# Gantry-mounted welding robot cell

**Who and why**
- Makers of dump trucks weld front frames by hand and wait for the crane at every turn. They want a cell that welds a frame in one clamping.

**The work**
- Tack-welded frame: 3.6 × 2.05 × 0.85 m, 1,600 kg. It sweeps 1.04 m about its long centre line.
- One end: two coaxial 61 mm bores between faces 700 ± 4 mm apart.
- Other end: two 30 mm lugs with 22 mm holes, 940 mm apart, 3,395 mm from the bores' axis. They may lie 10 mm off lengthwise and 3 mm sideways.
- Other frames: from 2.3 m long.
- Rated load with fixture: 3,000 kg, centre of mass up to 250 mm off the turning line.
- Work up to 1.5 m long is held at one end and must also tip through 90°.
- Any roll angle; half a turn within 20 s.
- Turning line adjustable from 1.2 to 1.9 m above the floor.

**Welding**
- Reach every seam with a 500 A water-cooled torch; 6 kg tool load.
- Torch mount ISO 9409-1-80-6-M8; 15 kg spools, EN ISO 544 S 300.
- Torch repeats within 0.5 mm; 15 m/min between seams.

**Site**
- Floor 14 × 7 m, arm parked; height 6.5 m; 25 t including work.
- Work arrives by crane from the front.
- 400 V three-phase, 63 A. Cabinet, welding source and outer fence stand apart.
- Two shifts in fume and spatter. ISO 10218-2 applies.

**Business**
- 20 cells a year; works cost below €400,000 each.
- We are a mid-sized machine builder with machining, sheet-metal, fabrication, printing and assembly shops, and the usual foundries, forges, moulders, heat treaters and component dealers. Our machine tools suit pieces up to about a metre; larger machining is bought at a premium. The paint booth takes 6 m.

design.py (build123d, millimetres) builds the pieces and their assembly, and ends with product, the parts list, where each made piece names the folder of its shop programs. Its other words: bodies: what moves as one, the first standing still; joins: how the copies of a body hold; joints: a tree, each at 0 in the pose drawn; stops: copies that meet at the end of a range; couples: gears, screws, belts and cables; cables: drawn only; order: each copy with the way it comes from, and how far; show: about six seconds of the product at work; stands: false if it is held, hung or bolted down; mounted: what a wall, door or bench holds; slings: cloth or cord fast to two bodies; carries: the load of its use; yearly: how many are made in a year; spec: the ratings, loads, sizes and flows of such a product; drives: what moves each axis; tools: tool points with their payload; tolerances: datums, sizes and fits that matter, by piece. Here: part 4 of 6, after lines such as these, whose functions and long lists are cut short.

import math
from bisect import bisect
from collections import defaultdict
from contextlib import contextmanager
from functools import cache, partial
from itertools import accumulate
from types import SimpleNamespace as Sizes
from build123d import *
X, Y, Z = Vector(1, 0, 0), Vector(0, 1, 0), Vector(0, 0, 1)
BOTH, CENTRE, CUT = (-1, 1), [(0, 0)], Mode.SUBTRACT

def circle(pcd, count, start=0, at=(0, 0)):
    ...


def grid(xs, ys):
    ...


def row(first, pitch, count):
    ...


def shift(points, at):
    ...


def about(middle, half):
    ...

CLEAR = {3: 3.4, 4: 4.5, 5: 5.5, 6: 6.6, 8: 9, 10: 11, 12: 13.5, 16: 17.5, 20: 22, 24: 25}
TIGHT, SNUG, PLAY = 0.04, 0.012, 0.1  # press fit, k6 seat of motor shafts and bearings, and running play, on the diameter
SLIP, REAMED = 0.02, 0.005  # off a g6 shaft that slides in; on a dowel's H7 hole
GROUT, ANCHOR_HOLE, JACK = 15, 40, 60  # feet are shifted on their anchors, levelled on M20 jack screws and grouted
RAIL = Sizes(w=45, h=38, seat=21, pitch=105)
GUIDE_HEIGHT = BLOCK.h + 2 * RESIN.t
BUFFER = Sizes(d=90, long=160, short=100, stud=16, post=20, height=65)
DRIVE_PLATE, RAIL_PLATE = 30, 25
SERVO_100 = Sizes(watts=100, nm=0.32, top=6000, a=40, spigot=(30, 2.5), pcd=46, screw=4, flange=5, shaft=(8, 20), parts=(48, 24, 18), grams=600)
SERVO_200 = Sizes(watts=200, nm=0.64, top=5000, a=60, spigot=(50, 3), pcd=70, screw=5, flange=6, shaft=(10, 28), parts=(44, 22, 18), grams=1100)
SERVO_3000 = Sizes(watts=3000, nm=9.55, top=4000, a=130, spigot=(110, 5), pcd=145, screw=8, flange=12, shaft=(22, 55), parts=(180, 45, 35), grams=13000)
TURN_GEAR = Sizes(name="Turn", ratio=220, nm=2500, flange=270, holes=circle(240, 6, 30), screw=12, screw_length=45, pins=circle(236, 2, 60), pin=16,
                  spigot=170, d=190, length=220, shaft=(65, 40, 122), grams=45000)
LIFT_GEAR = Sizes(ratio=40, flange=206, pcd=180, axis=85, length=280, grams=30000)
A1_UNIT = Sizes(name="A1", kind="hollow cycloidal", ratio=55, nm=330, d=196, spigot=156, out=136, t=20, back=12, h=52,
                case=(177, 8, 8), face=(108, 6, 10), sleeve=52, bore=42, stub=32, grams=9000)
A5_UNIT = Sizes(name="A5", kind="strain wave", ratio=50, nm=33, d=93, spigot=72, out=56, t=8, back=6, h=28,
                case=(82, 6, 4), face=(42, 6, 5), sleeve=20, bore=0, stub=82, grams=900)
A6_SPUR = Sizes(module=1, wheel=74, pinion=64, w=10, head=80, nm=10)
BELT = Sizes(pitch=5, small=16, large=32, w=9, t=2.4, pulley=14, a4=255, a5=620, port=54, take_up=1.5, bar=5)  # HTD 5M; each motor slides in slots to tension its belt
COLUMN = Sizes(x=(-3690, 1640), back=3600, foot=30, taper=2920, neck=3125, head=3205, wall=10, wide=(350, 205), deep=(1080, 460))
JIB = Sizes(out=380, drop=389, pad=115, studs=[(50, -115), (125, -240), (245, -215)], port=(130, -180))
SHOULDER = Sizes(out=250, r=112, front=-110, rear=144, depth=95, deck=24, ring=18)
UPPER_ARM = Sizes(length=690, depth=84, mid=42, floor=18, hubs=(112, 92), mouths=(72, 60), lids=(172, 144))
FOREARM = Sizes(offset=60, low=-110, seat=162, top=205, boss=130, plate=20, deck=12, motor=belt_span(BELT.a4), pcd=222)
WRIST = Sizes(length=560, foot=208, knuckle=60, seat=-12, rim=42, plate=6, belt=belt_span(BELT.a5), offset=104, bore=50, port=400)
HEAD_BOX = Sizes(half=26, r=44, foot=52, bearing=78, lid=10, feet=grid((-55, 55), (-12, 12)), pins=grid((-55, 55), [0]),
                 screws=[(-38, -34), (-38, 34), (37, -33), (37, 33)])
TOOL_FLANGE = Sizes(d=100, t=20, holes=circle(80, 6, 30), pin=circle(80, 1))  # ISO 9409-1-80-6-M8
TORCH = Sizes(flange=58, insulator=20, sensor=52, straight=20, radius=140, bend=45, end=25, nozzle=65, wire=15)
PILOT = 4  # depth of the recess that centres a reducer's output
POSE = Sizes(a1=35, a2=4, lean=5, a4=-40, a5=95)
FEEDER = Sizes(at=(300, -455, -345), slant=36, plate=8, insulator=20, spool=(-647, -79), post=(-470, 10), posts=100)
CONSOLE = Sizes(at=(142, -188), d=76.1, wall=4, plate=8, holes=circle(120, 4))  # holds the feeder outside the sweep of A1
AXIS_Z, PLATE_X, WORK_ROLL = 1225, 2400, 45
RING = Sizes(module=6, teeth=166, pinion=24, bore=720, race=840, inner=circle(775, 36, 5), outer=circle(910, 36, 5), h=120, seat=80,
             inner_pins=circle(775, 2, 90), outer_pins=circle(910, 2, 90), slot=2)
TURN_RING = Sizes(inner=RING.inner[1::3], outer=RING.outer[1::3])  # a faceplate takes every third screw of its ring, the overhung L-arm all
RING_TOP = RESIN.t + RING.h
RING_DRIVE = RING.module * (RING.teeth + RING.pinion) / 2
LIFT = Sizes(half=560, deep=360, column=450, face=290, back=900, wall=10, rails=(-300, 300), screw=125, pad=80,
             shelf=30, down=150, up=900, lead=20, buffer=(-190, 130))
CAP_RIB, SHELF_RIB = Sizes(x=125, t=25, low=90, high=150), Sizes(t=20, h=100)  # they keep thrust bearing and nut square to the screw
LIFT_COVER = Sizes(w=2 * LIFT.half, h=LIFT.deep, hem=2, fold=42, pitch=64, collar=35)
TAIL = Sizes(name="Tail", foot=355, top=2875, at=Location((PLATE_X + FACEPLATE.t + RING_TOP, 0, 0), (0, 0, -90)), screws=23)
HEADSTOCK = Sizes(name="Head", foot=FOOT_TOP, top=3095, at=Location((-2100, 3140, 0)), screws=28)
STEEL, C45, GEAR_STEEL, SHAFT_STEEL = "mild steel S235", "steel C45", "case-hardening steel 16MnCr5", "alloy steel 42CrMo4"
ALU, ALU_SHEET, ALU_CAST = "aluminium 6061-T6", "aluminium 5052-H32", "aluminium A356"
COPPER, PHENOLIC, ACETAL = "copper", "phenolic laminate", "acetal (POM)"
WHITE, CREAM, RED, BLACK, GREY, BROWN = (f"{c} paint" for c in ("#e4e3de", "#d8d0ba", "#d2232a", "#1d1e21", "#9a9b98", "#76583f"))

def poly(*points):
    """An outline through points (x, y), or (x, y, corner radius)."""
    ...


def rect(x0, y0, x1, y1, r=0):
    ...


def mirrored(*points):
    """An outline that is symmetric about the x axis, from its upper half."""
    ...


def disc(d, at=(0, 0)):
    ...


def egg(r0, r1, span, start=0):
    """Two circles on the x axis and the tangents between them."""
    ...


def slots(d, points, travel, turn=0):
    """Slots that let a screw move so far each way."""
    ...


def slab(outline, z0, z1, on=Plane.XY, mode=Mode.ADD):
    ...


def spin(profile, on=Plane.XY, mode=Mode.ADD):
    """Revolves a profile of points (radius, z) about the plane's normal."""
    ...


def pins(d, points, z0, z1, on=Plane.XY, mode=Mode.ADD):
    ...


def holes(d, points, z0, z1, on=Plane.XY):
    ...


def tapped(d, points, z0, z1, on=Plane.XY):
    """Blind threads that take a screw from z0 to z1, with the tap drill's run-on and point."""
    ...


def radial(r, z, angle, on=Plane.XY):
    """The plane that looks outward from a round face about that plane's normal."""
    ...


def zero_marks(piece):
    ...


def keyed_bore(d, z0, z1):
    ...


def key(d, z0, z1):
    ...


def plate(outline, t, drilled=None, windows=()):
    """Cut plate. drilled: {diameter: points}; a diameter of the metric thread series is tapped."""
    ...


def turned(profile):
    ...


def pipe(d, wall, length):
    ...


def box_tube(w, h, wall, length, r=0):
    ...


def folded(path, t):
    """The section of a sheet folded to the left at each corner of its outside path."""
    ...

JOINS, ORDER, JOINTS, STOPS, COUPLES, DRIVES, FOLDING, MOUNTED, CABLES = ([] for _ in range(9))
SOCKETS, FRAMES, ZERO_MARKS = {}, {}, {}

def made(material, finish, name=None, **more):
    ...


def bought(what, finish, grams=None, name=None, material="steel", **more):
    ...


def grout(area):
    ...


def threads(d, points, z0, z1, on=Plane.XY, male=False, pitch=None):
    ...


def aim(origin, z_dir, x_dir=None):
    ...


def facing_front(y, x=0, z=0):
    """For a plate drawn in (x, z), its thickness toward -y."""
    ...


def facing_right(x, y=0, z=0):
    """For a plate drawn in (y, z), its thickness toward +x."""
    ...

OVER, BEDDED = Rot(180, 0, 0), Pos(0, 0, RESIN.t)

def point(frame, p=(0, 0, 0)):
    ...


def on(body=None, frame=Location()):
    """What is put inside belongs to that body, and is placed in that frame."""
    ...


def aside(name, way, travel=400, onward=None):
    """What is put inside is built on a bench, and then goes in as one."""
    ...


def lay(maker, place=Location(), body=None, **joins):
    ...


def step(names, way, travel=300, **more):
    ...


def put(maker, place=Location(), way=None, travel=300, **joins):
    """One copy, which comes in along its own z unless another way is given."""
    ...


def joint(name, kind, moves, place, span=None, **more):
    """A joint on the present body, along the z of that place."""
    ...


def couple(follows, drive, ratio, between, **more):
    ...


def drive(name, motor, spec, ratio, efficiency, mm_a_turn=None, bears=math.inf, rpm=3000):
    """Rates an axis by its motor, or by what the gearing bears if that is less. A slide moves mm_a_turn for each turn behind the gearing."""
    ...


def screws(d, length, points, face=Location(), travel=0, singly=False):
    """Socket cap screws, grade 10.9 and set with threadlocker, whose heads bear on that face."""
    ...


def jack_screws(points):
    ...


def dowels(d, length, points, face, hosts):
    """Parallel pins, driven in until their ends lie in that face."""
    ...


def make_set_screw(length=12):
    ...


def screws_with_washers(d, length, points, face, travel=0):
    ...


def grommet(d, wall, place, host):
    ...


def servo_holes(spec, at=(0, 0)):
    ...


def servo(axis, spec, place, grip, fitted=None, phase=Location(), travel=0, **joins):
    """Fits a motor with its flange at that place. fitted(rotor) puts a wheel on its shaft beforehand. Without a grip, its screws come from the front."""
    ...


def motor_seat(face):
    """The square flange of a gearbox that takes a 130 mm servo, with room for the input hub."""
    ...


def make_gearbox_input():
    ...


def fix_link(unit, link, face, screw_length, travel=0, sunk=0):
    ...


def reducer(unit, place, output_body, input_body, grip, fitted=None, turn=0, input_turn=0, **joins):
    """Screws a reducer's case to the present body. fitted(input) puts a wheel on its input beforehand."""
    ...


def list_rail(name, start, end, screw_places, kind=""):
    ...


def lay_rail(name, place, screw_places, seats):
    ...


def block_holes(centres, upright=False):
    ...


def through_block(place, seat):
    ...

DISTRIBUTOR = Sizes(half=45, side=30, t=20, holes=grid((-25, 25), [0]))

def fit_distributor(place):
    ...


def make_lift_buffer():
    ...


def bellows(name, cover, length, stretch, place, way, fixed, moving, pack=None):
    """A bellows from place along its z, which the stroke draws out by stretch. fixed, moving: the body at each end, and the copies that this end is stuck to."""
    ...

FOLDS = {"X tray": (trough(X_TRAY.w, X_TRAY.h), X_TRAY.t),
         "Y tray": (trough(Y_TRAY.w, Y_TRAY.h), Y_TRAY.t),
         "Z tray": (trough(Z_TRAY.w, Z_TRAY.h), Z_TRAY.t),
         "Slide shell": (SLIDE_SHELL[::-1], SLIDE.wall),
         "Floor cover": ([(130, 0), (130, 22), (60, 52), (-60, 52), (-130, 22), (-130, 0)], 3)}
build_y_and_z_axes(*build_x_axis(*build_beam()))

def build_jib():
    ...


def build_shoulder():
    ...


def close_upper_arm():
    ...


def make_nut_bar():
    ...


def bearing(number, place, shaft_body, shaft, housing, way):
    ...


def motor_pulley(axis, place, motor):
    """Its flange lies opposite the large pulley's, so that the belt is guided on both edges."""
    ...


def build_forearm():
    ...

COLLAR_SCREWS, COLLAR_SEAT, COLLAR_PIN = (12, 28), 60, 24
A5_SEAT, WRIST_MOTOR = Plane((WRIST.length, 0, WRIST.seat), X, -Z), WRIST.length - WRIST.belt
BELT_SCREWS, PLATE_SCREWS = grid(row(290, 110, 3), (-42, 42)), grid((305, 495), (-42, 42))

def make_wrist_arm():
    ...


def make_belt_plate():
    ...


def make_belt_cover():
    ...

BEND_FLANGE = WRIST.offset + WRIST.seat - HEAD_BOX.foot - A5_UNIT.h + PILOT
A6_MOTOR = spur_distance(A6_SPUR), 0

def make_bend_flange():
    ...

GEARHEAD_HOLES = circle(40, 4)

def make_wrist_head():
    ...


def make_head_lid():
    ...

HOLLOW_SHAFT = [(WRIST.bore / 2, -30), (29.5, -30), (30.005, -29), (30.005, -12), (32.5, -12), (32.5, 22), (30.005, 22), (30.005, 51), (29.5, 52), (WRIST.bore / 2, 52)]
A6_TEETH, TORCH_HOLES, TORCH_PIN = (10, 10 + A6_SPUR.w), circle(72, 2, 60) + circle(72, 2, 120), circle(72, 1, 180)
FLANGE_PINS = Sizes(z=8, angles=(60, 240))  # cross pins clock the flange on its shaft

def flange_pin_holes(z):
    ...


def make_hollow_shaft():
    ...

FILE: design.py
@bought("flanged plastic bush 46 x 50 x 80, as a hose guide", "black plastic", 10, material="acetal (POM)")
def make_hose_bush():
    r = (WRIST.bore + 2 * TIGHT) / 2
    return turned([(r - 2, -2, 1), (r + 3, -2), (r + 3, 0), (r, 0), (r, 78), (r - 2, 78)])


GEARHEAD = f"strain wave gearbox 54 mm, {A6_SPUR.head}:1, {A6_SPUR.nm} N m, with clamp hub"


@bought(GEARHEAD, "aluminium", 170, threads=threads(3, GEARHEAD_HOLES, 0, -9) + threads(4, servo_holes(SERVO_100), -32, -22))
def make_a6_gearhead():
    with BuildPart() as p:
        spin([(15, -32), (27, -32), (27, 0), (13.95, 0), (13.95, 5), (7.05, 5), (7.05, -3), (15, -3), (15, -10), (8.05, -10), (8.05, -29), (15, -29)])
        holes(3, GEARHEAD_HOLES, -9, 0)
        holes(4, servo_holes(SERVO_100), -32, -22)
    return p.part


@bought(GEARHEAD, "steel", 55)
def make_a6_gearhead_output():
    with BuildPart() as p:
        spin([(0, -9.9), (14.5, -9.9), (14.5, -3.1), (7, -3.1), (7, 11), (5 + SNUG / 2, 11), (5 + SNUG / 2, 21), (0, 21)])
        key(10, 12, 20)
    return p.part


@bought(GEARHEAD, "steel", 18)
def make_a6_gearhead_input():
    with BuildPart() as p:
        pins(16, CENTRE, -27, -10.5)
        keyed_bore(SERVO_100.shaft[0], -27, -11.5)
    return p.part


@made(ALU, "aluminium")
def make_torch_flange():
    with BuildPart() as p:
        r, t = TOOL_FLANGE.d / 2, TOOL_FLANGE.t
        spin([(30.5, 0), (45, 0), (45, 3), (r - 0.5, 3), (r, 3.5), (r, t - 1), (r - 1, t), (WRIST.bore / 2, t), (WRIST.bore / 2, 14), (29.965, 14), (29.965, 0.5)])
        holes(8, TOOL_FLANGE.holes, 0, t)
        holes(8 + REAMED, TOOL_FLANGE.pin, 0, t)
        flange_pin_holes(0)
        zero_marks("Torch flange")
    return p.part


@bought("insulating adapter flange for torch mounts, ISO 9409-1-80-6-M8", "black plastic", 170, material="PA6-GF30",
        threads=threads(4, TORCH_HOLES, TORCH.insulator, TORCH.insulator - 12))
def make_torch_insulator():
    with BuildPart() as p:
        r, t, spigot = TOOL_FLANGE.d / 2, TORCH.insulator, (WRIST.bore - SLIP) / 2
        spin([(20, -4), (spigot, -4), (spigot, 0), (r, 0), (r, t - 1), (r - 1, t), (25, t), (25, t - 5), (20, t - 5)])
        holes(CLEAR[8], TOOL_FLANGE.holes, 0, 8)
        holes(14, TOOL_FLANGE.holes, 8, t)
        holes(8 + REAMED, TOOL_FLANGE.pin, 0, 10)
        holes(4, TORCH_HOLES, t - 12, t)
        pins(4, TORCH_PIN, t, t + 5)
    return p.part


@bought("torch mount with collision sensor 24 V, through-fed", BLACK, 900, threads=threads(46, CENTRE, TORCH.sensor, TORCH.sensor - 14, male=True, pitch=1.5))
def make_collision_sensor():
    with BuildPart() as p:
        spin([(17, -4), (24.95, -4), (24.95, 0), (42, 0), (42, 6), (30, 6), (30, 32), (23, 36), (23, TORCH.sensor), (12, TORCH.sensor), (12, 20), (17, 20)])
        keyed_bore(24, TORCH.sensor - 18, TORCH.sensor)
        holes(CLEAR[4], TORCH_HOLES, 0, 6)
        holes(4 + REAMED, TORCH_PIN, 0, 6)
    return p.part


NECK_END = Pos(0, -TORCH.radius, TORCH.straight) * Rot(TORCH.bend, 0, 0) * Pos(0, TORCH.radius, TORCH.end)
WELDING_TORCH = "MAG robot torch 500 A, water-cooled, 45 degree neck, keyed, with union nut"


@bought(WELDING_TORCH, BLACK, 120, threads=threads(46, CENTRE, -11, 4, pitch=1.5))
def make_neck_nut():
    return turned([(23, -11), (28, -11), (28, 7), (26, 9), (18.2, 9), (18.2, 4), (23, 4)])


@bought(WELDING_TORCH, BLACK, 1000)
def make_torch_neck():
    with BuildPart() as p:
        bore = disc(36) - disc(6)
        slab(disc(24 - SLIP) - disc(6), -16, 0)
        key(24, -14, 0)
        slab(disc(42) - disc(6), 0, 4)
        slab(bore, 0, TORCH.straight)
        revolve(Plane.XY.offset(TORCH.straight) * bore, Axis((0, -TORCH.radius, TORCH.straight), X), TORCH.bend)
        slab(bore, -TORCH.end, 0, Plane(NECK_END))
    return p.part


@bought(WELDING_TORCH, "copper", 160, material="copper")
def make_gas_nozzle():
    return turned([(0.7, 0), (15, 0), (15, 40), (10, TORCH.nozzle), (8, TORCH.nozzle), (12, 38), (12, 10), (4, 10), (3, TORCH.nozzle), (0.7, TORCH.nozzle)])


def build_wrist():
    joint("a5", "hinge", "head", A5_SEAT.location, (-105 - POSE.a5, 130 - POSE.a5))
    joint("a5 shaft", "hinge", "a5 shaft", A5_SEAT.location * OVER)
    with aside("wrist casting", X, 60):
        grommet(17, 10, aim((WRIST.port, 0, -38), -Z), put(make_wrist_arm))
        parts = reducer(A5_UNIT, A5_SEAT.location, "head", "a5 shaft", 16, turn=POSE.a5)
        top, level = WRIST.rim + WRIST.plate, WRIST.rim + WRIST.plate + 7
        with aside("bend motor", Z, 120):
            belt_plate = put(make_belt_plate, Pos(0, 0, WRIST.rim))
            motor = servo("a5", SERVO_200, Pos(WRIST_MOTOR, 0, WRIST.rim) * Rot(0, 0, 180), 0)
            for side in BOTH:
                put(make_nut_bar, aim((WRIST_MOTOR, 0, WRIST.rim - SERVO_200.flange - BELT.bar), Z, X * side), Y * side, 30)
            screws_with_washers(5, 20, servo_holes(SERVO_200), Pos(WRIST_MOTOR, 0, top))  # their heads stand beside the belt
        bearing(6803, Pos(WRIST.length, 0, WRIST.rim + 1), "a5 shaft", parts[0], belt_plate, Z)
        screws(4, 12, PLATE_SCREWS, Pos(0, 0, top))
        large = put("A5 pulley", Pos(WRIST.length, 0, level), travel=40, body="a5 shaft", press=parts[0])
        belt = put("A5 belt", Pos(WRIST.length, 0, level + 2.5) * Rot(0, 0, 180), travel=40)
        small = motor_pulley("a5", Pos(WRIST_MOTOR, 0, level), motor)
        put(make_belt_cover, Pos(0, 0, WRIST.rim + WRIST.plate), travel=50)
        screws(4, 20, BELT_SCREWS, Pos(0, 0, level), 60)
    for side in BOTH:
        dowels(8, 26, CENTRE, aim((COLLAR_PIN, side * 65, 0), Y * side), ["Wrist arm-1", "Roll hub-1"])
        screws(6, 20, grid(COLLAR_SCREWS, [0]), aim((0, 0, side * COLLAR_SEAT), Z * side, X), 50)
    couple("a5 shaft", "a5", A5_UNIT.ratio, parts[:2], unit=True)
    COUPLES.append({"follows": "a5 rotor", "drive": "a5 shaft", "between": [small, large], "belt": belt})
    drive("a5", motor, SERVO_200, A5_UNIT.ratio * BELT.large / BELT.small, 0.65, bears=A5_UNIT.nm, rpm=SERVO_200.top)
    with on("head", A5_SEAT.location * Rot(0, 0, POSE.a5)):
        flange = put(make_bend_flange, Pos(0, 0, A5_UNIT.h - PILOT), travel=40)
        fix_link(A5_UNIT, flange, Pos(0, 0, A5_UNIT.h - PILOT + BEND_FLANGE - 6), 16)
        with on(frame=aim((0, 0, WRIST.offset + WRIST.seat), X, Z)) as FRAMES["head"]:
            build_head()


def build_head():
    beside, phase, ratio = Pos(*A6_MOTOR, -1), Rot(0, 0, 180 / A6_SPUR.pinion), A6_SPUR.wheel / A6_SPUR.pinion
    joint("a6", "hinge", "torch", Location(), (-360, 360))
    joint("a6 pinion", "hinge", "a6 pinion", beside)
    head = put(make_wrist_head, way=X, travel=40)
    screws(4, 20, HEAD_BOX.feet, facing_right(8 - HEAD_BOX.foot))
    dowels(5, 24, HEAD_BOX.pins, facing_right(8 - HEAD_BOX.foot), [head, "Bend flange-1"])  # reamed through both, screwed together
    bearing(6812, Pos(0, 0, 4 - HEAD_BOX.half), "torch", "Hollow shaft-1", head, Z)
    _, output, hub = step([lay(make_a6_gearhead, beside), lay(make_a6_gearhead_output, beside * phase, "a6 pinion"),
                           lay(make_a6_gearhead_input, beside * Rot(0, 0, -90), "a6 rotor")], -Z, 80)
    screws(3, 12, GEARHEAD_HOLES, Pos(*A6_MOTOR, 5), 50)
    pinion = put("A6 pinion", Pos(*A6_MOTOR, A6_TEETH[0]) * phase, travel=40, body="a6 pinion", press=output)  # keyed; warmed to 150 C
    shaft = put(make_hollow_shaft, travel=80, body="torch")
    bearing(6812, Pos(0, 0, HEAD_BOX.half - 4), "torch", shaft, head, Z)
    put(make_head_lid, Pos(0, 0, HEAD_BOX.half + HEAD_BOX.lid) * OVER, Z, 50)
    screws(4, 20, HEAD_BOX.screws, Pos(0, 0, HEAD_BOX.half + HEAD_BOX.lid))
    motor = servo("a6", SERVO_100, beside * Pos(0, 0, -32) * Rot(0, 0, -90), 12, clamp=hub)
    couple("a6 pinion", "a6", -ratio, (pinion, shaft))
    couple("a6 rotor", "a6 pinion", -A6_SPUR.head, (hub, output), unit=True)
    drive("a6", motor, SERVO_100, ratio * A6_SPUR.head, 0.65, bears=ratio * A6_SPUR.nm, rpm=SERVO_100.top)
    with on("torch", Pos(0, 0, TORCH.flange)):
        put(make_hose_bush, Pos(0, 0, HOLLOW_SHAFT[0][1] - TORCH.flange), -Z, 90, press=shaft)
        flange = put(make_torch_flange, Pos(0, 0, -TOOL_FLANGE.t), travel=40, press=shaft)  # warmed to 100 C
        for angle in FLANGE_PINS.angles:
            dowels(5, 24, CENTRE, radial(TOOL_FLANGE.d / 2 - 0.5, FLANGE_PINS.z - TOOL_FLANGE.t, angle).location, [flange, shaft])
        dowels(8, 26, TOOL_FLANGE.pin, Pos(0, 0, 8), flange)
        put(make_torch_insulator, travel=40)
        screws(8, 25, TOOL_FLANGE.holes, Pos(0, 0, 8))
    with on("torch", Pos(0, 0, TORCH.flange + TORCH.insulator)) as FRAMES["torch"]:
        put(make_collision_sensor, travel=40)
        screws(4, 16, TORCH_HOLES, Pos(0, 0, 6))
        with on(frame=Pos(0, 0, TORCH.sensor)):
            step([lay(make_torch_neck), lay(make_neck_nut), lay(make_gas_nozzle, NECK_END)], Z, 40)


# ---------------------------------------------------------------- Wire feed

FEEDER_PLACE = facing_front(FEEDER.at[1], FEEDER.at[0], FEEDER.at[2]) * Rot(0, 0, -FEEDER.slant)
CONSOLE_AT = point(FEEDER_PLACE.inverse(), (CONSOLE.at[0], 0, CONSOLE.at[1]))[:2]
FEEDER_HOLES, HOOD_HOLES, WIRE_LINES, WIRE_HEIGHT = grid((-45, 45), (-87, 87)), grid((-74, 74), (-86, 86)), (-52, 52), 50
INLET_X, INLET_FOOT, INLET_HOLES, VALVE_AT = -195, 9, grid([0], (-30, 30)), Pos(-475, -255) * Rot(0, 0, FEEDER.slant + 90)
ROD = Sizes(d=18, length=1090, height=48, post=74)
ROD_POSTS = [FEEDER.post, *circle(2 * FEEDER.posts, 1, FEEDER.slant, FEEDER.post)]
INSULATOR_HOLES = grid([-125], (-94, 94)) + grid([110], (-88, 88))


@made(ALU_SHEET, WHITE)
def make_feeder_plate():
    outline = poly((190, -40, 15), (190, 40, 15), (100, 108, 15), (-410, 108, 30), (-500, 45, 30), (-720, -10, 40), (-720, -150, 40), (-545, -170, 30),
                   (-545, -320, 20), (-410, -320, 20), (-410, -108, 40), (100, -108, 15))
    drilled = {CLEAR[10]: [FEEDER.spool, *ROD_POSTS], 8: shift(CONSOLE.holes, CONSOLE_AT), 6: INSULATOR_HOLES + [point(VALVE_AT, p)[:2] for p in INLET_HOLES]}
    return plate(outline, FEEDER.plate, drilled)


def insulator_outline():
    return mirrored((-235, 108, 15), (100, 108, 15), (122, 92, 10))


@made(PHENOLIC, "#9a9b98 plastic")
def make_feeder_insulator():
    """Feed unit and wire inlets are live. Their threads are blind, and no screw reaches both them and the feeder plate."""
    with BuildPart() as p:
        t = FEEDER.insulator
        slab(insulator_outline(), 0, t)
        tapped(6, FEEDER_HOLES + [hole for y in WIRE_LINES for hole in shift(INLET_HOLES, (INLET_X, y))], t, t - 12)
        tapped(5, HOOD_HOLES, t, t - 12)
        holes(CLEAR[6], INSULATOR_HOLES, 0, t)
    return p.part


CONSOLE_TUBE = -FEEDER.at[1] - JIB.pad - 2 * CONSOLE.plate


@made(STEEL, WHITE)
def make_console_foot():
    return plate(poly((0, -70, 15), (112, -265, 20), (310, -222, 15)), CONSOLE.plate, {CLEAR[10]: JIB.studs})

@made(STEEL, WHITE)
def make_console_tube():
    return pipe(CONSOLE.d, CONSOLE.wall, CONSOLE_TUBE)


@made(STEEL, WHITE)
def make_console_head():
    return plate(disc(146), CONSOLE.plate, {CLEAR[8]: CONSOLE.holes})


@bought("four-roll wire feed unit 42 V 200 W with two wire inlets, a Euro torch socket and a water socket", "aluminium", 6500)
def make_wire_feeder():
    with BuildPart() as p:
        slab(rect(-60, -96, 60, 96, 8), 0, 8)
        slab(rect(-85, -75, 85, 75, 8), 8, 85)
        pins(30, grid((-40, 40), [y for line in WIRE_LINES for y in about(0.8 * line, 16)]), 85, 100)  # feed rolls
        pins(44, grid(WIRE_LINES, [WIRE_HEIGHT]), 85, 170, Plane.YZ)
        holes(CLEAR[6], FEEDER_HOLES, 0, 8)
    return p.part


@made("PA12", "#d2232a plastic")
def make_feeder_hood():
    with BuildPart() as p:
        for wall, mode in ((0, Mode.ADD), (3, CUT)):
            with BuildPart(mode=mode) as shell:
                slab(rect(wall - 98, wall - 106, 98 - wall, 106 - wall, 24 - wall), 0, 125 - wall)
                fillet(shell.edges().group_by(Axis.Z)[-1], 9 - wall)
        pins(15, HOOD_HOLES, 0, 123)
        holes(CLEAR[5], HOOD_HOLES, 0, 8)
        holes(10, HOOD_HOLES, 8, 125)
        holes(14, grid(WIRE_LINES, [WIRE_HEIGHT]) + [(-60, 25)], -101, -90, Plane.YZ)
        for y in WIRE_LINES:
            slab(rect(y - 24, -30, y + 24, WIRE_HEIGHT + 24, 23), 90, 101, Plane.YZ, CUT)
    return p.part


@bought("wire straightener with quick coupling", BLACK, 450)
def make_wire_inlet():
    with BuildPart() as p:
        slab(rect(-18, -40, 18, 40, 6), 0, INLET_FOOT)
        slab(rect(-30, -20, 30, 20, 4), INLET_FOOT, WIRE_HEIGHT + 22)
        pins(30, [(0, WIRE_HEIGHT)], -55, 55, Plane.YZ)
        holes(10, [(0, WIRE_HEIGHT)], -55, 55, Plane.YZ)
        holes(CLEAR[6], INLET_HOLES, 0, INLET_FOOT)
    return p.part


@bought("solenoid valve 24 V 6 W with flow regulator, for shielding gas", "brass", 900, material="brass")
def make_gas_valve():
    with BuildPart() as p:
        slab(rect(-18, -40, 18, 40, 6), 0, INLET_FOOT)
        slab(rect(-45, -20, 45, 20, 4), INLET_FOOT, 40)
        pins(34, grid((-22, 22), [0]), 40, 85)
        holes(CLEAR[6], INLET_HOLES, 0, INLET_FOOT)
    return p.part


SPOOL = Sizes(d=300, w=103, bore=52, hub=50, case=330)  # EN ISO 544 S 300: the bore is 50.5 to 53, the width 100 to 103
SPOOL_BRAKE = Sizes(felt=4, washer=2, d=62, wire=3, coils=1.5, free=30, fitted=18)  # 24 to 32 N, so that the spool doesn't overrun
SPOOL.axle = SPOOL.w + SPOOL_BRAKE.felt + SPOOL_BRAKE.washer + SPOOL_BRAKE.fitted


@made(ACETAL, "black plastic")
def make_spool_axle():
    with BuildPart() as p:
        pins(SPOOL.hub, CENTRE, 0, SPOOL.axle)
        tapped(10, CENTRE, 0, 23)
        tapped(10, CENTRE, SPOOL.axle, SPOOL.axle - 20)
    return p.part


@bought("spool of 1.2 mm welding wire, 15 kg, EN ISO 544 S 300", "copper", 15700)
def make_wire_spool():
    r, w = SPOOL.d / 2, SPOOL.w
    return turned([(SPOOL.bore / 2, 0), (r, 0), (r, 5), (r - 12, 5), (r - 12, w - 5), (r, w - 5), (r, w), (SPOOL.bore / 2, w)])


@bought("felt ring 50 x 68 x 4", "grey felt", 2, material="felt")
def make_spool_brake():
    return plate(disc(68), SPOOL_BRAKE.felt, {SPOOL.hub: CENTRE})


@bought("shim washer DIN 988 50 x 63 x 2", "steel", 18)
def make_brake_washer():
    return plate(disc(63), SPOOL_BRAKE.washer, {SPOOL.hub + 2 * PLAY: CENTRE})


@made("spring steel", "steel")
def make_brake_spring():
    return pipe(SPOOL_BRAKE.d, SPOOL_BRAKE.wire, SPOOL_BRAKE.fitted)


@made("PA12", "#2b2d35 plastic")
def make_spool_case():
    with BuildPart() as p:
        r = SPOOL.case / 2
        spin([(5.5, 0), (r, 0, 12), (r, 70), (r - 4, 70), (r - 4, 4, 8), (5.5, 4)])
        holes(14, [(-40, 45), (40, 45)], 0, r, Plane.XZ)
    return p.part


@made("PA12", "#2b2d35 plastic")
def make_spool_lid():
    r, hub = SPOOL.case / 2, SPOOL.axle + 4
    return turned([(r, 70), (r, 128, 30), (70, 146, 300), (11, 148), (11, hub + 5), (5.5, hub + 5), (5.5, hub), (34, hub), (34, hub + 4), (14, hub + 8),
                   (14, 144), (70, 142, 300), (r - 4, 124, 26), (r - 4, 70)])


@made(ALU, "aluminium")
def make_rod_post():
    with BuildPart() as p:
        pins(40, CENTRE, 0, ROD.post)
        tapped(10, CENTRE, 0, 27)
        holes(ROD.d + 0.2, [(0, ROD.height)], -20, 20, Plane.YZ)
        holes(5, CENTRE, ROD.height, ROD.post)
    return p.part


@made(SHAFT_STEEL, CREAM)
def make_hose_rod():
    return plate(disc(ROD.d), ROD.length)


@bought("spring balancer 1 to 2 kg with rod eye", BROWN, 600, threads=threads(5, CENTRE, 20, ROD.d / 2))
def make_balancer():
    with BuildPart() as p:
        pins(40, CENTRE, -10, 10, Plane.YZ)
        slab(rect(-6, -6, 6, 6), -50, -15)
        spin([(0, -22), (48, -22, 12), (48, 22, 12), (0, 22)], Plane((0, 0, -90), X, Y))
        holes(ROD.d + 0.2, CENTRE, -10, 10, Plane.YZ)
        holes(5, CENTRE, 0, 20)
    return p.part


def build_feeder():
    face, level = Pos(0, 0, FEEDER.plate), Pos(*FEEDER.post, FEEDER.plate) * Rot(0, 0, FEEDER.slant)
    with on(frame=FEEDER_PLACE.inverse() * facing_front(-JIB.pad)):
        with aside("feeder console", Z, 100):
            foot = put(make_console_foot)
            tube = put(make_console_tube, Pos(*CONSOLE.at, CONSOLE.plate), weld=foot)
            put(make_console_head, Pos(*CONSOLE.at, CONSOLE.plate + CONSOLE_TUBE) * Rot(0, 0, -FEEDER.slant), weld=tube)
        screws(10, 25, JIB.studs, Pos(0, 0, CONSOLE.plate), singly=True)
    with aside("feeder bracket", Z, 150):
        put(make_feeder_plate)
        put(make_spool_case, face * Pos(*FEEDER.spool))
        put(make_spool_axle, face * Pos(*FEEDER.spool, 4))
        step([lay(make_rod_post, level * Pos(x, 0)) for x in (0, FEEDER.posts)], Z)
        screws(10, 35, [(x, -y) for x, y in (FEEDER.spool, *ROD_POSTS)], OVER)
    screws(8, 16, CONSOLE.holes, Pos(*CONSOLE_AT, -CONSOLE.plate) * OVER, singly=True)
    with on(frame=face) as FRAMES["feeder"]:
        put(make_feeder_insulator)
        with on(frame=Pos(0, 0, FEEDER.insulator)) as FRAMES["feed unit"]:
            screws(6, 30, INSULATOR_HOLES)
            put(make_wire_feeder)
            screws(6, 20, FEEDER_HOLES, Pos(0, 0, 8))
            put(make_feeder_hood)
            screws(5, 20, HOOD_HOLES, Pos(0, 0, 8), 160)
            for y in WIRE_LINES:
                put(make_wire_inlet, Pos(INLET_X, y))
                screws(6, 20, INLET_HOLES, Pos(INLET_X, y, INLET_FOOT))
        put(make_gas_valve, VALVE_AT)
        screws(6, 16, INLET_HOLES, VALVE_AT * Pos(0, 0, INLET_FOOT))
        put(make_wire_spool, Pos(*FEEDER.spool, 4))
        put(make_spool_brake, Pos(*FEEDER.spool, 4 + SPOOL.w))
        put(make_brake_washer, Pos(*FEEDER.spool, 4 + SPOOL.w + SPOOL_BRAKE.felt))
        put(make_brake_spring, Pos(*FEEDER.spool, 4 + SPOOL.axle - SPOOL_BRAKE.fitted))
        put(make_spool_lid, Pos(*FEEDER.spool))
        screws_with_washers(10, 25, [FEEDER.spool], Pos(0, 0, SPOOL.axle + 9), 80)
    with on(frame=level * Pos(0, 0, ROD.height)):
        put(make_hose_rod, facing_right(-30), travel=180)
        step([lay(make_set_screw, Pos(x, 0, ROD.d / 2 + 12)) for x in (0, FEEDER.posts)], Z, 40)
        with on(frame=aim((ROD.length - 60, 0, 0), Y, X)) as FRAMES["balancer"]:
            put(make_balancer, way=X, travel=60)
            put(make_set_screw, Pos(0, 0, ROD.d / 2 + 12), travel=40)


with on("z slide", FRAMES["z slide"]):
    build_jib()
with on("shoulder", FRAMES["jib"] * Pos(JIB.out, 0, PILOT - JIB.drop - A1_UNIT.h) * Rot(0, 0, POSE.a1)) as FRAMES["shoulder"]:
    build_shoulder()
ELBOW = Pos(SHOULDER.out, 0) * Rot(0, -POSE.a2, 0) * Pos(UPPER_ARM.length, 0) * Rot(0, POSE.a2 + POSE.lean, 0)
with on("forearm", FRAMES["shoulder"] * ELBOW * Pos(FOREARM.offset, 0)) as FRAMES["forearm"]:
    build_forearm()
with on("upper arm", FRAMES["upper arm"]):
    close_upper_arm()
with on("wrist arm", FRAMES["forearm"] * Pos(0, 0, WRIST.foot) * Rot(0, 0, POSE.a4) * aim((0, 0, 0), Y, Z)) as FRAMES["wrist arm"]:
    build_wrist()
with on("jib", FRAMES["jib"] * FEEDER_PLACE):
    build_feeder()


# ---------------------------------------------------------------- Lifts: the same parts in two heights

def carriage_span(lift):
    return lift.foot + BUFFER.short + LIFT.down, lift.top - BUFFER.short - LIFT.up


def lift_rail_holes(lift):
    return row(lift.foot + 130, RAIL.pitch, lift.screws)


def lift_blocks(lift):
    low, high = carriage_span(lift)
    return low + 140, high - 140


LIFT_INSIDE, PAD_FACE = LIFT.face + RAIL_PLATE, LIFT.face - GUIDE_HEIGHT
CAP_BOLTS, SCREW_AT = grid((-400, 0, 400), (370, 840)), (0, LIFT.screw)
NUT_HOLES, THRUST_HOLES, STOOL_HOLES = [p for p in circle(115, 12, 15) if abs(p[0]) > 30], circle(113, 12), circle(LIFT_GEAR.pcd, 4, 45)  # the nut is DIN 69051
HEAD_ANCHORS = grid((-510, 510), (-260, 450, 750)) + grid(row(-400, 200, 5), [955])  # the rear row holds the L-arm's moment
EARTH_STUD, CHEEK_PORT, ARM_PORT = (-520, 950), (110, AXIS_Z + 200), (900, -200)
SIDE_HATCH = [(335, 1290), (640, 1290), (640, 1730), (480, 1730), (335, 1420)]
SIDE_HATCH_HOLES = [(355, 1310), (620, 1310), (620, 1710), (493, 1710)]
BRUSH_PLACE, BRUSH_HOLES, BRUSH_PORT = Rot(0, 0, -28) * Pos(705, 0), grid([0], (-40, 40)), (120, 0)
BRUSH_BLOCK = Sizes(t=25, holes=grid([0], (-72, 72)), port=40)
HEAD_JACKS, LIFT_GREASE = grid((-630, 630), (-290, 1000)), (125, AXIS_Z - 150)
STOP_BOX = Sizes(half=36, deep=50, holes=grid((-44, 44), [0]), on_arm=(-500, 60), on_tail=(800, 1400))
CLIP = Sizes(y=290, t=3)


def make_column_face(lift):
    return plate(rect(-LIFT.column, lift.foot, LIFT.column, lift.top - 25), RAIL_PLATE, {12: grid(LIFT.rails, lift_rail_holes(lift))})


def make_column_wall(lift):
    window = poly((375, 1330, 15), (600, 1330, 15), (600, 1690, 15), (505, 1690, 15), (375, 1410, 15))
    drilled = {8: SIDE_HATCH_HOLES, **({5: shift(STOP_BOX.holes, STOP_BOX.on_tail)} if lift is TAIL else {})}
    return plate(rect(LIFT_INSIDE, lift.foot, LIFT.back - LIFT.wall, lift.top - 25), LIFT.wall, drilled, [window])


def make_column_rear(lift):
    return plate(rect(-LIFT.column, lift.foot, LIFT.column, lift.top - 25), LIFT.wall)


def make_carriage_cheek(lift):
    low, high = carriage_span(lift)
    return plate(rect(DRIVE_PLATE, low + LIFT.shelf, PAD_FACE, high - LIFT.shelf), 20, {70: [CHEEK_PORT], 6: shift(DISTRIBUTOR.holes, LIFT_GREASE)})


def make_block_pad(lift):
    low, high = carriage_span(lift)
    return plate(rect(-LIFT.pad, low + LIFT.shelf, LIFT.pad, high - LIFT.shelf), DRIVE_PLATE, {10: block_holes(grid([0], lift_blocks(lift)), upright=True)})


for lift in (HEADSTOCK, TAIL):
    for maker in (make_column_face, make_column_wall, make_column_rear, make_carriage_cheek, make_block_pad):
        made(STEEL, WHITE, f"{lift.name} {maker.__name__[5:].replace('_', ' ')}")(partial(maker, lift))
    list_rail(f"{lift.name} rail", lift.foot + 100, lift.top - 60, lift_rail_holes(lift))


@made(STEEL, WHITE)
def make_column_web():
    outline = rect(LIFT_INSIDE, HEADSTOCK.foot, LIFT.back - LIFT.wall, HEADSTOCK.top - 25)  # behind each of the headstock's rails
    return plate(outline, LIFT.wall, {300: grid([600], row(450, 550, 5))})


@made(STEEL, BLACK)
def make_column_hatch():
    return plate(poly(*[(*p, 12) for p in SIDE_HATCH]), 2, {CLEAR[8]: SIDE_HATCH_HOLES})


def head_footprint():
    return rect(-680, -340, 680, 1050, 20) - rect(-400, 380, 400, 820, 60)


@made(STEEL, GREY)
def make_head_foot():
    return plate(head_footprint(), COLUMN.foot, {ANCHOR_HOLE: HEAD_ANCHORS, 20: HEAD_JACKS, BUFFER.stud: [LIFT.buffer], 8: [EARTH_STUD]})


@grout(head_footprint().area)
def make_head_grout():
    return plate(head_footprint(), GROUT, {CLEAR[24]: HEAD_ANCHORS, CLEAR[20]: HEAD_JACKS})


@made(STEEL, GREY)
def make_tail_foot():
    return plate(rect(-LIFT.half, -50, LIFT.half, 1000, 10), 30, {BUFFER.stud: [LIFT.buffer], 8: [EARTH_STUD]}, [rect(-380, 380, 380, 820, 60)])


@bought("earth cable lug 16 mm2 for M8", "copper", 9, material="copper")
def make_earth_lug():
    with BuildPart() as p:
        slab(egg(8, 4, 16), 0, 2)
        pins(9, [(0, 5)], 14, 34, Plane.YZ)
        holes(8.4, CENTRE, 0, 2)
    return p.part


@made(STEEL, WHITE)
def make_column_crown():
    return plate(rect(-LIFT.column, LIFT.face, LIFT.column, LIFT.back), 25, {20: CAP_BOLTS}, [rect(-340, 430, 340, 780, 50)])


def shelf_outline():
    w, gap = LIFT.half, LIFT.column + 10
    return poly((-w, DRIVE_PLATE), (w, DRIVE_PLATE), (w, LIFT.deep), (gap, LIFT.deep), (gap, PAD_FACE + 10, 15), (-gap, PAD_FACE + 10, 15), (-gap, LIFT.deep), (-w, LIFT.deep))


def shelf(drilled):
    with BuildPart() as p:
        add(plate(shelf_outline(), LIFT.shelf, drilled))
        for side in BOTH:
            tapped(6, [(CLIP.y, LIFT.shelf / 2)], side * LIFT.half, side * (LIFT.half - 14), Plane.YZ)
    return p.part


@made(STEEL, WHITE)
def make_nut_shelf():
    return shelf({96: [SCREW_AT], 12: shift(NUT_HOLES, SCREW_AT)})


@made(STEEL, WHITE)
def make_shelf_rib():
    half = LIFT.rails[1] - LIFT.pad - 20
    return plate(rect(-half, -SHELF_RIB.h, half, 0), SHELF_RIB.t)


@made(STEEL, WHITE)
def make_lower_shelf():
    return shelf({138: [SCREW_AT]})


@made(STEEL, BLACK)
def make_bellows_clip():
    return plate(rect(-15, -12, 30, 12, 4), CLIP.t, {CLEAR[6]: CENTRE})


def ring_seat(outline, brush=True, lifting_holes=(), ring=TURN_RING):
    """A plate that carries a slewing ring at its origin, with the pinion's gearbox on +x. A carriage has lifting holes and a screwed pinion guard."""
    drive_at = RING_DRIVE, 0
    drilled = {16: ring.inner, 12: shift(TURN_GEAR.holes, drive_at), 16 + REAMED: RING.inner_pins + shift(TURN_GEAR.pins, drive_at),
               TURN_GEAR.spigot + 2: [drive_at], 500: CENTRE, 8: []}
    if brush:
        drilled.update({d: [point(BRUSH_PLACE, p)[:2] for p in points] for d, points in ((8, BRUSH_BLOCK.holes), (BRUSH_BLOCK.port, [BRUSH_PORT]))})
    if lifting_holes:
        drilled.update({CLEAR[24]: lifting_holes, 8: drilled[8] + shift(PINION_GUARD.holes, drive_at)})
    return plate(outline, DRIVE_PLATE, drilled)


@made(STEEL, WHITE)
def make_head_carriage():
    low, high = (z - AXIS_Z for z in carriage_span(HEADSTOCK))
    return ring_seat(poly((-720, low), (620, low), (745, low + 250), (745, high - 250), (620, high), (-720, high)), False, [(0, high - 80)], RING)


@made(STEEL, WHITE)
def make_tail_carriage():
    low, high = (z - AXIS_Z for z in carriage_span(TAIL))
    half = [(620, low), (830, low + 310), (830, high - 310), (620, high)]
    return ring_seat(poly(*half, *[(-x, z) for x, z in half[::-1]]), True, grid((-595, 595), (low + 75, high - 75)))


@made(STEEL, WHITE)
def make_cap_plate():
    drilled = {CLEAR[20]: CAP_BOLTS, 84: [SCREW_AT], 10: shift(THRUST_HOLES + STOOL_HOLES, SCREW_AT), BUFFER.stud: [LIFT.buffer]}
    return plate(rect(-LIFT.half, 0, LIFT.half, LIFT.back), 30, drilled, [rect(-95, 460, 95, 750, 50)])


@made(STEEL, WHITE)
def make_cap_rib():
    low, high = CAP_RIB.low, CAP_RIB.high
    return plate(poly((15, 0), (LIFT.back, 0), (LIFT.back, 40), (500, high, 30), (240, high, 20), (190, low, 30), (80, low, 30), (15, 60)), CAP_RIB.t)


@made(STEEL, WHITE)
def make_cap_front():
    outline = poly((-545, 0), (545, 0), (545, 170, 30), (440, 170, 30), (410, 135), (-120, 135), (-140, 15, 40), (-250, 15, 40), (-270, 170, 30), (-545, 170, 50))
    return plate(outline, 15, {50: [(-490, 105), (490, 105)]})


@made(STEEL, WHITE)
def make_cap_side():
    return plate(poly((0, 0), (LIFT.back, 0), (LIFT.back, 40), (400, 150, 30), (215, 150), (215, 40, 70), (45, 40, 70), (45, 150), (0, 170)), 15, {50: [(340, 85)]})


BALL_SCREW = f"ball screw 63 x {LIFT.lead} with flange nut and safety nut, ends machined"


@bought(BALL_SCREW, "steel", 31000, threads=threads(50, CENTRE, 80, 108, male=True, pitch=1.5))
def make_lift_screw():
    with BuildPart() as p:
        pins(63, CENTRE, -BUFFER.short - LIFT.up - LIFT.down - 80, 30)
        pins(50, CENTRE, 30, 108)
        pins(40 - SLIP, CENTRE, 108, 190)  # the gearbox slides on by hand
        key(40, 125, 186)
    return p.part


@bought(BALL_SCREW, "steel", 5500)
def make_lift_nut():
    with BuildPart() as p:
        spin([(31.55, -20), (67.5, -20), (67.5, 0), (47.5, 0), (47.5, 120), (31.55, 120)])
        holes(CLEAR[12], NUT_HOLES, -20, 0)
    return p.part


THRUST_BEARING = "axial angular-contact bearing ZKLF 50140, flanged"


@bought(THRUST_BEARING, "steel", 3700)
def make_thrust_bearing_outer():
    with BuildPart() as p:
        spin([(40.05, 0), (70 - SLIP, 0), (70 - SLIP, 54), (40.05, 54), (40.05, 40), (46, 40), (46, 14), (40.05, 14)])
        holes(CLEAR[10], THRUST_HOLES, 0, 54)
    return p.part


@bought(THRUST_BEARING, "steel", 1300)
def make_thrust_bearing_inner():
    return turned([(25, 0), (40, 0), (40, 14.05), (45.9, 14.05), (45.9, 39.95), (40, 39.95), (40, 54), (25, 54)])


@bought("precision locknut M50 x 1.5", "blackened steel", 380, threads=threads(50, CENTRE, 0, 20, pitch=1.5))
def make_locknut():
    with BuildPart() as p:
        spin([(25, 0), (37.5, 0), (37.5, 20), (25, 20)])
        holes(8, circle(75, 4), 0, 20)
    return p.part


@made(STEEL, BLACK)
def make_gearbox_stool():
    with BuildPart() as p:
        r = LIFT_GEAR.flange / 2
        spin([(71, 0), (r, 0), (r, 85), (60.5, 85), (60, 84.5), (60, 77), (70, 77), (70, 1)])  # centres the gearbox's spigot on the thrust bearing
        holes(CLEAR[10], STOOL_HOLES, 0, 85)
    return p.part


LIFT_GEARBOX, LIFT_MOTOR = f"bevel planetary gearbox, {LIFT_GEAR.ratio}:1, hollow output, sealed, with clamp hub", Plane((LIFT_GEAR.length, 0, LIFT_GEAR.axis), Y, -X)


@bought(LIFT_GEARBOX, BLACK, 0.8 * LIFT_GEAR.grams, threads=threads(8, servo_holes(SERVO_3000), 0, 20, LIFT_MOTOR))
def make_lift_gearbox():
    with BuildPart() as p:
        spin([(0, -5), (60 - SLIP, -5), (60 - SLIP, 0), (LIFT_GEAR.flange / 2, 0), (LIFT_GEAR.flange / 2, 15), (75, 15), (75, 165, 15), (0, 165)])
        spin([(0, 25), (70, 25), (70, 160), (52, 170), (52, LIFT_GEAR.length), (0, LIFT_GEAR.length)], LIFT_MOTOR)
        motor_seat(LIFT_MOTOR)
        holes(30 + PLAY, CENTRE, 90, LIFT_GEAR.length, LIFT_MOTOR)
        spin([(0, -5), (35.05, -5), (35.05, 20), (60, 20), (60, 45), (35.05, 45), (35.05, 150), (0, 150)], mode=CUT)
        holes(CLEAR[10], STOOL_HOLES, 0, 15)
    return p.part


@bought(LIFT_GEARBOX, "steel", 0.15 * LIFT_GEAR.grams)
def make_lift_gearbox_output():
    with BuildPart() as p:
        spin([(0, 0), (35, 0), (35, 20.1), (59, 20.1), (59, 44.9), (35, 44.9), (35, 149), (0, 149)])
        keyed_bore(40, 0, 80)
    return p.part


@bought(LIFT_GEARBOX, "steel", 0.05 * LIFT_GEAR.grams)
def make_lift_gearbox_input():
    with BuildPart() as p:
        add(make_gearbox_input())
        pins(30, CENTRE, 89, LIFT_GEAR.length - 36)
    return p.part


def build_lift(lift, foot_maker, foot_z):
    """Column, carriage, screw and cap. Gives the foot."""
    name, axis, (low, high) = lift.name, f"{lift.name.lower()} lift", carriage_span(lift)
    body, screw_body, sides = f"{name.lower()} carriage", f"{axis} screw", (-LIFT.column, LIFT.column - LIFT.wall)
    joint(axis, "slide", body, Pos(0, LIFT.face, AXIS_Z), (-LIFT.down, LIFT.up))
    joint(screw_body, "hinge", screw_body, Pos(*SCREW_AT, lift.top + 57))
    with aside(f"{axis} column", Z, 100):
        foot = put(foot_maker, Pos(0, 0, foot_z))
        if lift is TAIL:
            build_plinth(foot, foot_z)
        face = put(f"{name} column face", facing_front(LIFT_INSIDE), weld=foot)
        walls = [put(f"{name} column wall", facing_right(x), X * x, weld=[foot, face]) for x in sides]
        if lift is HEADSTOCK:
            walls += [put(make_column_web, facing_right(x - LIFT.wall / 2), Y, weld=[foot, face]) for x in LIFT.rails]
        rear = put(f"{name} column rear", facing_front(LIFT.back), Y, weld=[foot, *walls])
        put(make_column_crown, Pos(0, 0, lift.top - 25), weld=[face, rear, *walls])
        if lift is HEADSTOCK:
            jack_screws(HEAD_JACKS)
    for x, bearing_face in ((-LIFT.column - 2, aim((-LIFT.column - 2, 0, 0), -X, Y)), (LIFT.column, facing_right(LIFT.column + 2))):
        put(make_column_hatch, facing_right(x), X * x, 50)
        screws(8, 16, [(y, math.copysign(z, x)) for y, z in SIDE_HATCH_HOLES], bearing_face)
    for x in LIFT.rails:
        lay_rail(f"{name} rail", aim((x, LIFT.face, 0), -Y, Z), lift_rail_holes(lift), face)
    put(make_earth_lug, Pos(*EARTH_STUD, lift.foot) * Rot(0, 0, 90), travel=30)
    screws(8, 16, [EARTH_STUD], Pos(0, 0, lift.foot + 2))
    lower_buffer = put(make_lift_buffer, Pos(*LIFT.buffer, lift.foot), travel=40)
    with on(body), aside(f"{axis} carriage", Z, lift.top - low):
        front = put(f"{name} carriage", facing_front(DRIVE_PLATE, z=AXIS_Z))
        shelves = [put(maker, Pos(0, 0, z), Y, weld=front) for maker, z in ((make_lower_shelf, low), (make_nut_shelf, high - LIFT.shelf))]
        pads, inner_cheeks = {}, []
        for x in LIFT.rails:
            cheeks = [put(f"{name} carriage cheek", facing_right(side), Y, weld=[front, *shelves]) for side in (x - LIFT.pad - 20, x + LIFT.pad)]
            pads[x] = put(f"{name} block pad", facing_front(PAD_FACE, x), Y, weld=[*cheeks, *shelves])
            inner_cheeks.append(cheeks[x < 0])
        put(make_shelf_rib, facing_front(PAD_FACE, z=high - LIFT.shelf), Y, weld=[shelves[1], *inner_cheeks])
        put(make_gear_guard, facing_front(0, z=AXIS_Z) * Rot(0, 0, 180), weld=front)
        if lift is HEADSTOCK:
            for x, cheek in zip((LIFT.rails[1] - LIFT.pad - 20, LIFT.rails[1] + LIFT.pad), cheeks):
                grommet(70, 20, facing_right(x, *CHEEK_PORT), cheek)
        for x, z in grid(LIFT.rails, lift_blocks(lift)):
            through_block(aim((x, LIFT.face, z), -Y, Z), pads[x])
        fit_distributor(aim((LIFT.rails[0] - LIFT.pad - 20, *LIFT_GREASE), -X, Y))
        nut, screw = step([lay(make_lift_nut, Pos(*SCREW_AT, high - LIFT.shelf)), lay(make_lift_screw, Pos(*SCREW_AT, lift.top), screw_body)], -Z, lift.top + 200)
        screws(12, 45, NUT_HOLES, Pos(*SCREW_AT, high - LIFT.shelf - 20) * OVER)
    with on(frame=Pos(0, 0, lift.top)):
        with aside(f"{axis} cap", Z, 350):
            cap = put(make_cap_plate)
            cap_front = put(make_cap_front, facing_front(15, z=30), weld=cap)
            for x in (-LIFT.half, LIFT.half - 15):
                put(make_cap_side, facing_right(x, z=30), Z, weld=cap)
            for x in about(-CAP_RIB.t / 2, CAP_RIB.x):
                put(make_cap_rib, facing_right(x, z=30), Z, weld=[cap, cap_front])
            upper_buffer = put(make_lift_buffer, Pos(*LIFT.buffer) * OVER, travel=40)
        screws(20, 65, CAP_BOLTS, Pos(0, 0, 30))
        with on(frame=Pos(*SCREW_AT, 30)):
            step([lay(make_thrust_bearing_outer), lay(make_thrust_bearing_inner, body=screw_body)], Z, 200)
            screws(10, 75, THRUST_HOLES, Pos(0, 0, 54))
            put(make_locknut, Pos(0, 0, 54), body=screw_body)
            put(make_gearbox_stool)
            with on(frame=Pos(0, 0, 85)):
                _, output, hub = step([lay(make_lift_gearbox), lay(make_lift_gearbox_output, body=screw_body),
                                       lay(make_lift_gearbox_input, LIFT_MOTOR.location, f"{axis} rotor")], Z, 150)
                screws(10, 120, STOOL_HOLES, Pos(0, 0, 15))
                motor = servo(axis, SERVO_3000, LIFT_MOTOR.location, 25, travel=400, clamp=hub)
    couple(screw_body, axis, -360 / LIFT.lead, (screw, nut), unit=True)
    couple(f"{axis} rotor", screw_body, LIFT_GEAR.ratio, (hub, output), unit=True)
    drive(axis, motor, SERVO_3000, LIFT_GEAR.ratio, 0.75, LIFT.lead)
    STOPS.extend({"joint": axis, "at": at, "between": pair} for at, pair in ((-LIFT.down, [shelves[0], lower_buffer]), (LIFT.up, [shelves[1], upper_buffer])))
    bellows("Upper lift bellows", LIFT_COVER, lift.top - high, LIFT.down, aim((0, LIFT.deep, lift.top), -Z, X), -Y, ("frame", cap), (body, front, shelves[1]))
    bellows(f"{name} foot bellows", LIFT_COVER, low - lift.foot, LIFT.up, aim((0, LIFT.deep, lift.foot), Z, -X), -Y, ("frame", foot), (body, front, shelves[0]))
    for side, (z, way) in grid(BOTH, ((low + LIFT.shelf / 2, -Z), (high - LIFT.shelf / 2, Z))):
        with on(body, aim((side * LIFT.half, CLIP.y, z), X * side, way)):
            put(make_bellows_clip, travel=30)
            screws(6, 16, CENTRE, Pos(0, 0, CLIP.t))
    return foot


# ---------------------------------------------------------------- Tailstock bed and plinth

BED = Sizes(start=700, length=3100, y=(-520, 520), w=160, h=80, pitch=100, ties=(1000, 2700, 3650), anchors=(-380, 380), jacks=(-300, 300))
BED_TOP, BED_HOLES = GROUT + BED.h, row(TAIL.at.position.X - 16 * BED.pitch, BED.pitch, 28)
DECK = Sizes(length=795, starts=(875, 1675), half=600, t=10, screws=grid([447], BED.y))
PLINTH = Sizes(half=450, front=-50, back=1000, sole=20, wall=15, bolts=grid(BED.y, row(BED.pitch, 4 * BED.pitch, 3)), guide=40)
PINION_GUARD = Sizes(r=165, h=108, t=6, angle=210, flange=196, holes=[p for angle in (-90, -35, 35, 90) for p in circle(366, 1, angle)])
RING_GUARD, GEAR_GUARD = Sizes(r=590, h=114, t=6, angle=360, offset=70), Sizes(r=550, h=RING_TOP - 5, t=3, angle=326)
FOLDS["Bed end"] = [(DECK.starts[0] - 5, BED_TOP + DECK.t), (BED.start - 25, BED_TOP + DECK.t), (BED.start - 25, GROUT)], DECK.t


@made(STEEL, GREY)
def make_bed_rail():
    with BuildPart() as p:
        add(box_tube(BED.w, BED.h, 16, BED.length, 24))
        holes(16, [(0, x - BED.start) for x in BED_HOLES], -BED.h / 2, 0, Plane.XZ)
        holes(8, [(0, x + DECK.screws[0][0] - BED.start) for x in DECK.starts], -BED.h / 2, 0, Plane.XZ)
    return p.part


def tie_footprint(x=0, beyond=0):
    half = BED.y[1] - BED.w / 2 + beyond
    return rect(x - 100, -half, x + 100, half)


@made(STEEL, GREY)
def make_bed_tie():
    return plate(tie_footprint(), COLUMN.foot, {ANCHOR_HOLE: grid([0], BED.anchors), 20: grid([0], BED.jacks)})


@grout(2 * BED.w * BED.length + len(BED.ties) * tie_footprint().area)
def make_bed_grout():
    with BuildSketch() as s:
        add([rect(BED.start, y - BED.w / 2, BED.start + BED.length, y + BED.w / 2) for y in BED.y] + [tie_footprint(x, 10) for x in BED.ties])
    return plate(s.sketch, GROUT, {CLEAR[24]: grid(BED.ties, BED.anchors), CLEAR[20]: grid(BED.ties, BED.jacks)})


@made(STEEL, "#a39a8e paint")
def make_bed_end():
    return plate(folded(*FOLDS["Bed end"]), 2 * DECK.half)


@made(STEEL, "#a39a8e paint")
def make_deck_plate():
    return plate(rect(0, -DECK.half, DECK.length, DECK.half, 5), DECK.t, {CLEAR[8]: DECK.screws})


@made(STEEL, GREY)
def make_plinth_sole():
    windows = [rect(-370, 30, 370, 920, 60), *slots(20, PLINTH.bolts, BED.pitch / 2, 90)]
    return plate(rect(-LIFT.half, PLINTH.front, LIFT.half, PLINTH.back, 10), PLINTH.sole, windows=windows)


@made(STEEL, GREY)
def make_plinth_guide():
    return plate(rect(PLINTH.front + 20, -PLINTH.guide, PLINTH.back - 20, 0), 20)  # runs between the bed's rails


PLINTH_HEIGHT = TAIL.foot - 30 - BED_TOP - PLINTH.sole


@made(STEEL, GREY)
def make_plinth_end():
    return plate(rect(-PLINTH.half, 0, PLINTH.half, PLINTH_HEIGHT), PLINTH.wall)


@made(STEEL, GREY)
def make_plinth_side():
    return plate(rect(PLINTH.front + PLINTH.wall, 0, PLINTH.back - PLINTH.wall, PLINTH_HEIGHT), PLINTH.wall)


@made(STEEL, GREY)
def make_plinth_rib():
    return plate(rect(0, 0, 100, PLINTH_HEIGHT), PLINTH.wall)


def build_plinth(top, top_z):
    z = top_z - PLINTH_HEIGHT
    walls = [put(make_plinth_end, facing_front(y, z=z), -Z, weld=top) for y in (PLINTH.front + PLINTH.wall, PLINTH.back)]
    for x, rib in ((-PLINTH.half, -PLINTH.half - 100), (PLINTH.half - PLINTH.wall, PLINTH.half)):
        walls.append(put(make_plinth_side, facing_right(x, z=z), -Z, weld=top))
        for y in (190, 400, 800):
            put(make_plinth_rib, facing_front(y, rib, z), -Z, weld=[top, walls[-1]])
    sole = put(make_plinth_sole, Pos(0, 0, BED_TOP), -Z, weld=walls)
    for x in about(-10, BED.y[1] - BED.w / 2 - 11):
        put(make_plinth_guide, facing_right(x, z=BED_TOP), -Z, weld=sole)


def rolled(guard):
    with BuildPart() as p:
        revolve(Rot(0, 0, -guard.angle / 2) * (Plane.XZ * rect(guard.r - guard.t, 0, guard.r, guard.h)), Axis.Z, guard.angle)
    return p.part


@made(STEEL, RED)
def make_pinion_guard():
    return rolled(PINION_GUARD)


@made(STEEL, RED)
def make_pinion_guard_lid():
    r = PINION_GUARD.r
    return plate(disc(2 * r) & rect(r * math.cos(math.radians(PINION_GUARD.angle / 2)), -2 * r, 2 * r, 2 * r), PINION_GUARD.t)


@made(STEEL, RED)
def make_pinion_guard_flange():
    r, edge = PINION_GUARD.flange, (PINION_GUARD.r - PINION_GUARD.t) * math.cos(math.radians(PINION_GUARD.angle / 2))
    return plate((disc(2 * r) - disc(2 * PINION_GUARD.r)) & rect(edge, -2 * r, 2 * r, 2 * r), PINION_GUARD.t, {CLEAR[8]: PINION_GUARD.holes})


def fit_pinion_guard(axis):
    with aside(f"{axis} guard", Z, 150):
        guard = put(make_pinion_guard)
        put(make_pinion_guard_flange, weld=guard)
        put(make_pinion_guard_lid, Pos(0, 0, PINION_GUARD.h), weld=guard)
    screws(8, 25, PINION_GUARD.holes, Pos(0, 0, PINION_GUARD.t))


@made(STEEL, WHITE)
def make_gear_guard():
    return rolled(GEAR_GUARD)


@made(STEEL, RED)
def make_ring_guard():
    return rolled(RING_GUARD)


# ---------------------------------------------------------------- Slewing rings, L-arm and faceplates

SLEWING_RING = (f"preloaded four-point slewing ring, module {RING.module}, {RING.teeth} induction-hardened and ground outer teeth, sealed, "
                f"with {len(RING.outer)} screw holes, a dowel hole and a dowel slot in each ring")


def locating_holes(points, z0, z1):
    """A ring takes one dowel in a round hole, and the other in a slot that points at it."""
    holes(16 + SLIP, points[:1], z0, z1)
    slab(*slots(16 + SLIP, points[1:], RING.slot, 90), z0, z1, mode=CUT)


@bought(SLEWING_RING, "blackened steel", 125000)
def make_slewing_ring_inner():
    with BuildPart() as p:
        r = (RING.race - PLAY) / 2
        spin([(RING.bore / 2, 0), (r, 0), (r, 45.1), (r + 12, 45.1), (r + 12, 74.9), (r, 74.9), (r, RING.h - 10), (RING.bore / 2, RING.h - 10)])
        holes(CLEAR[16], RING.inner, 0, RING.seat)
        holes(27, RING.inner, RING.seat, RING.h)
        locating_holes(RING.inner_pins, 0, 35)
    return p.part
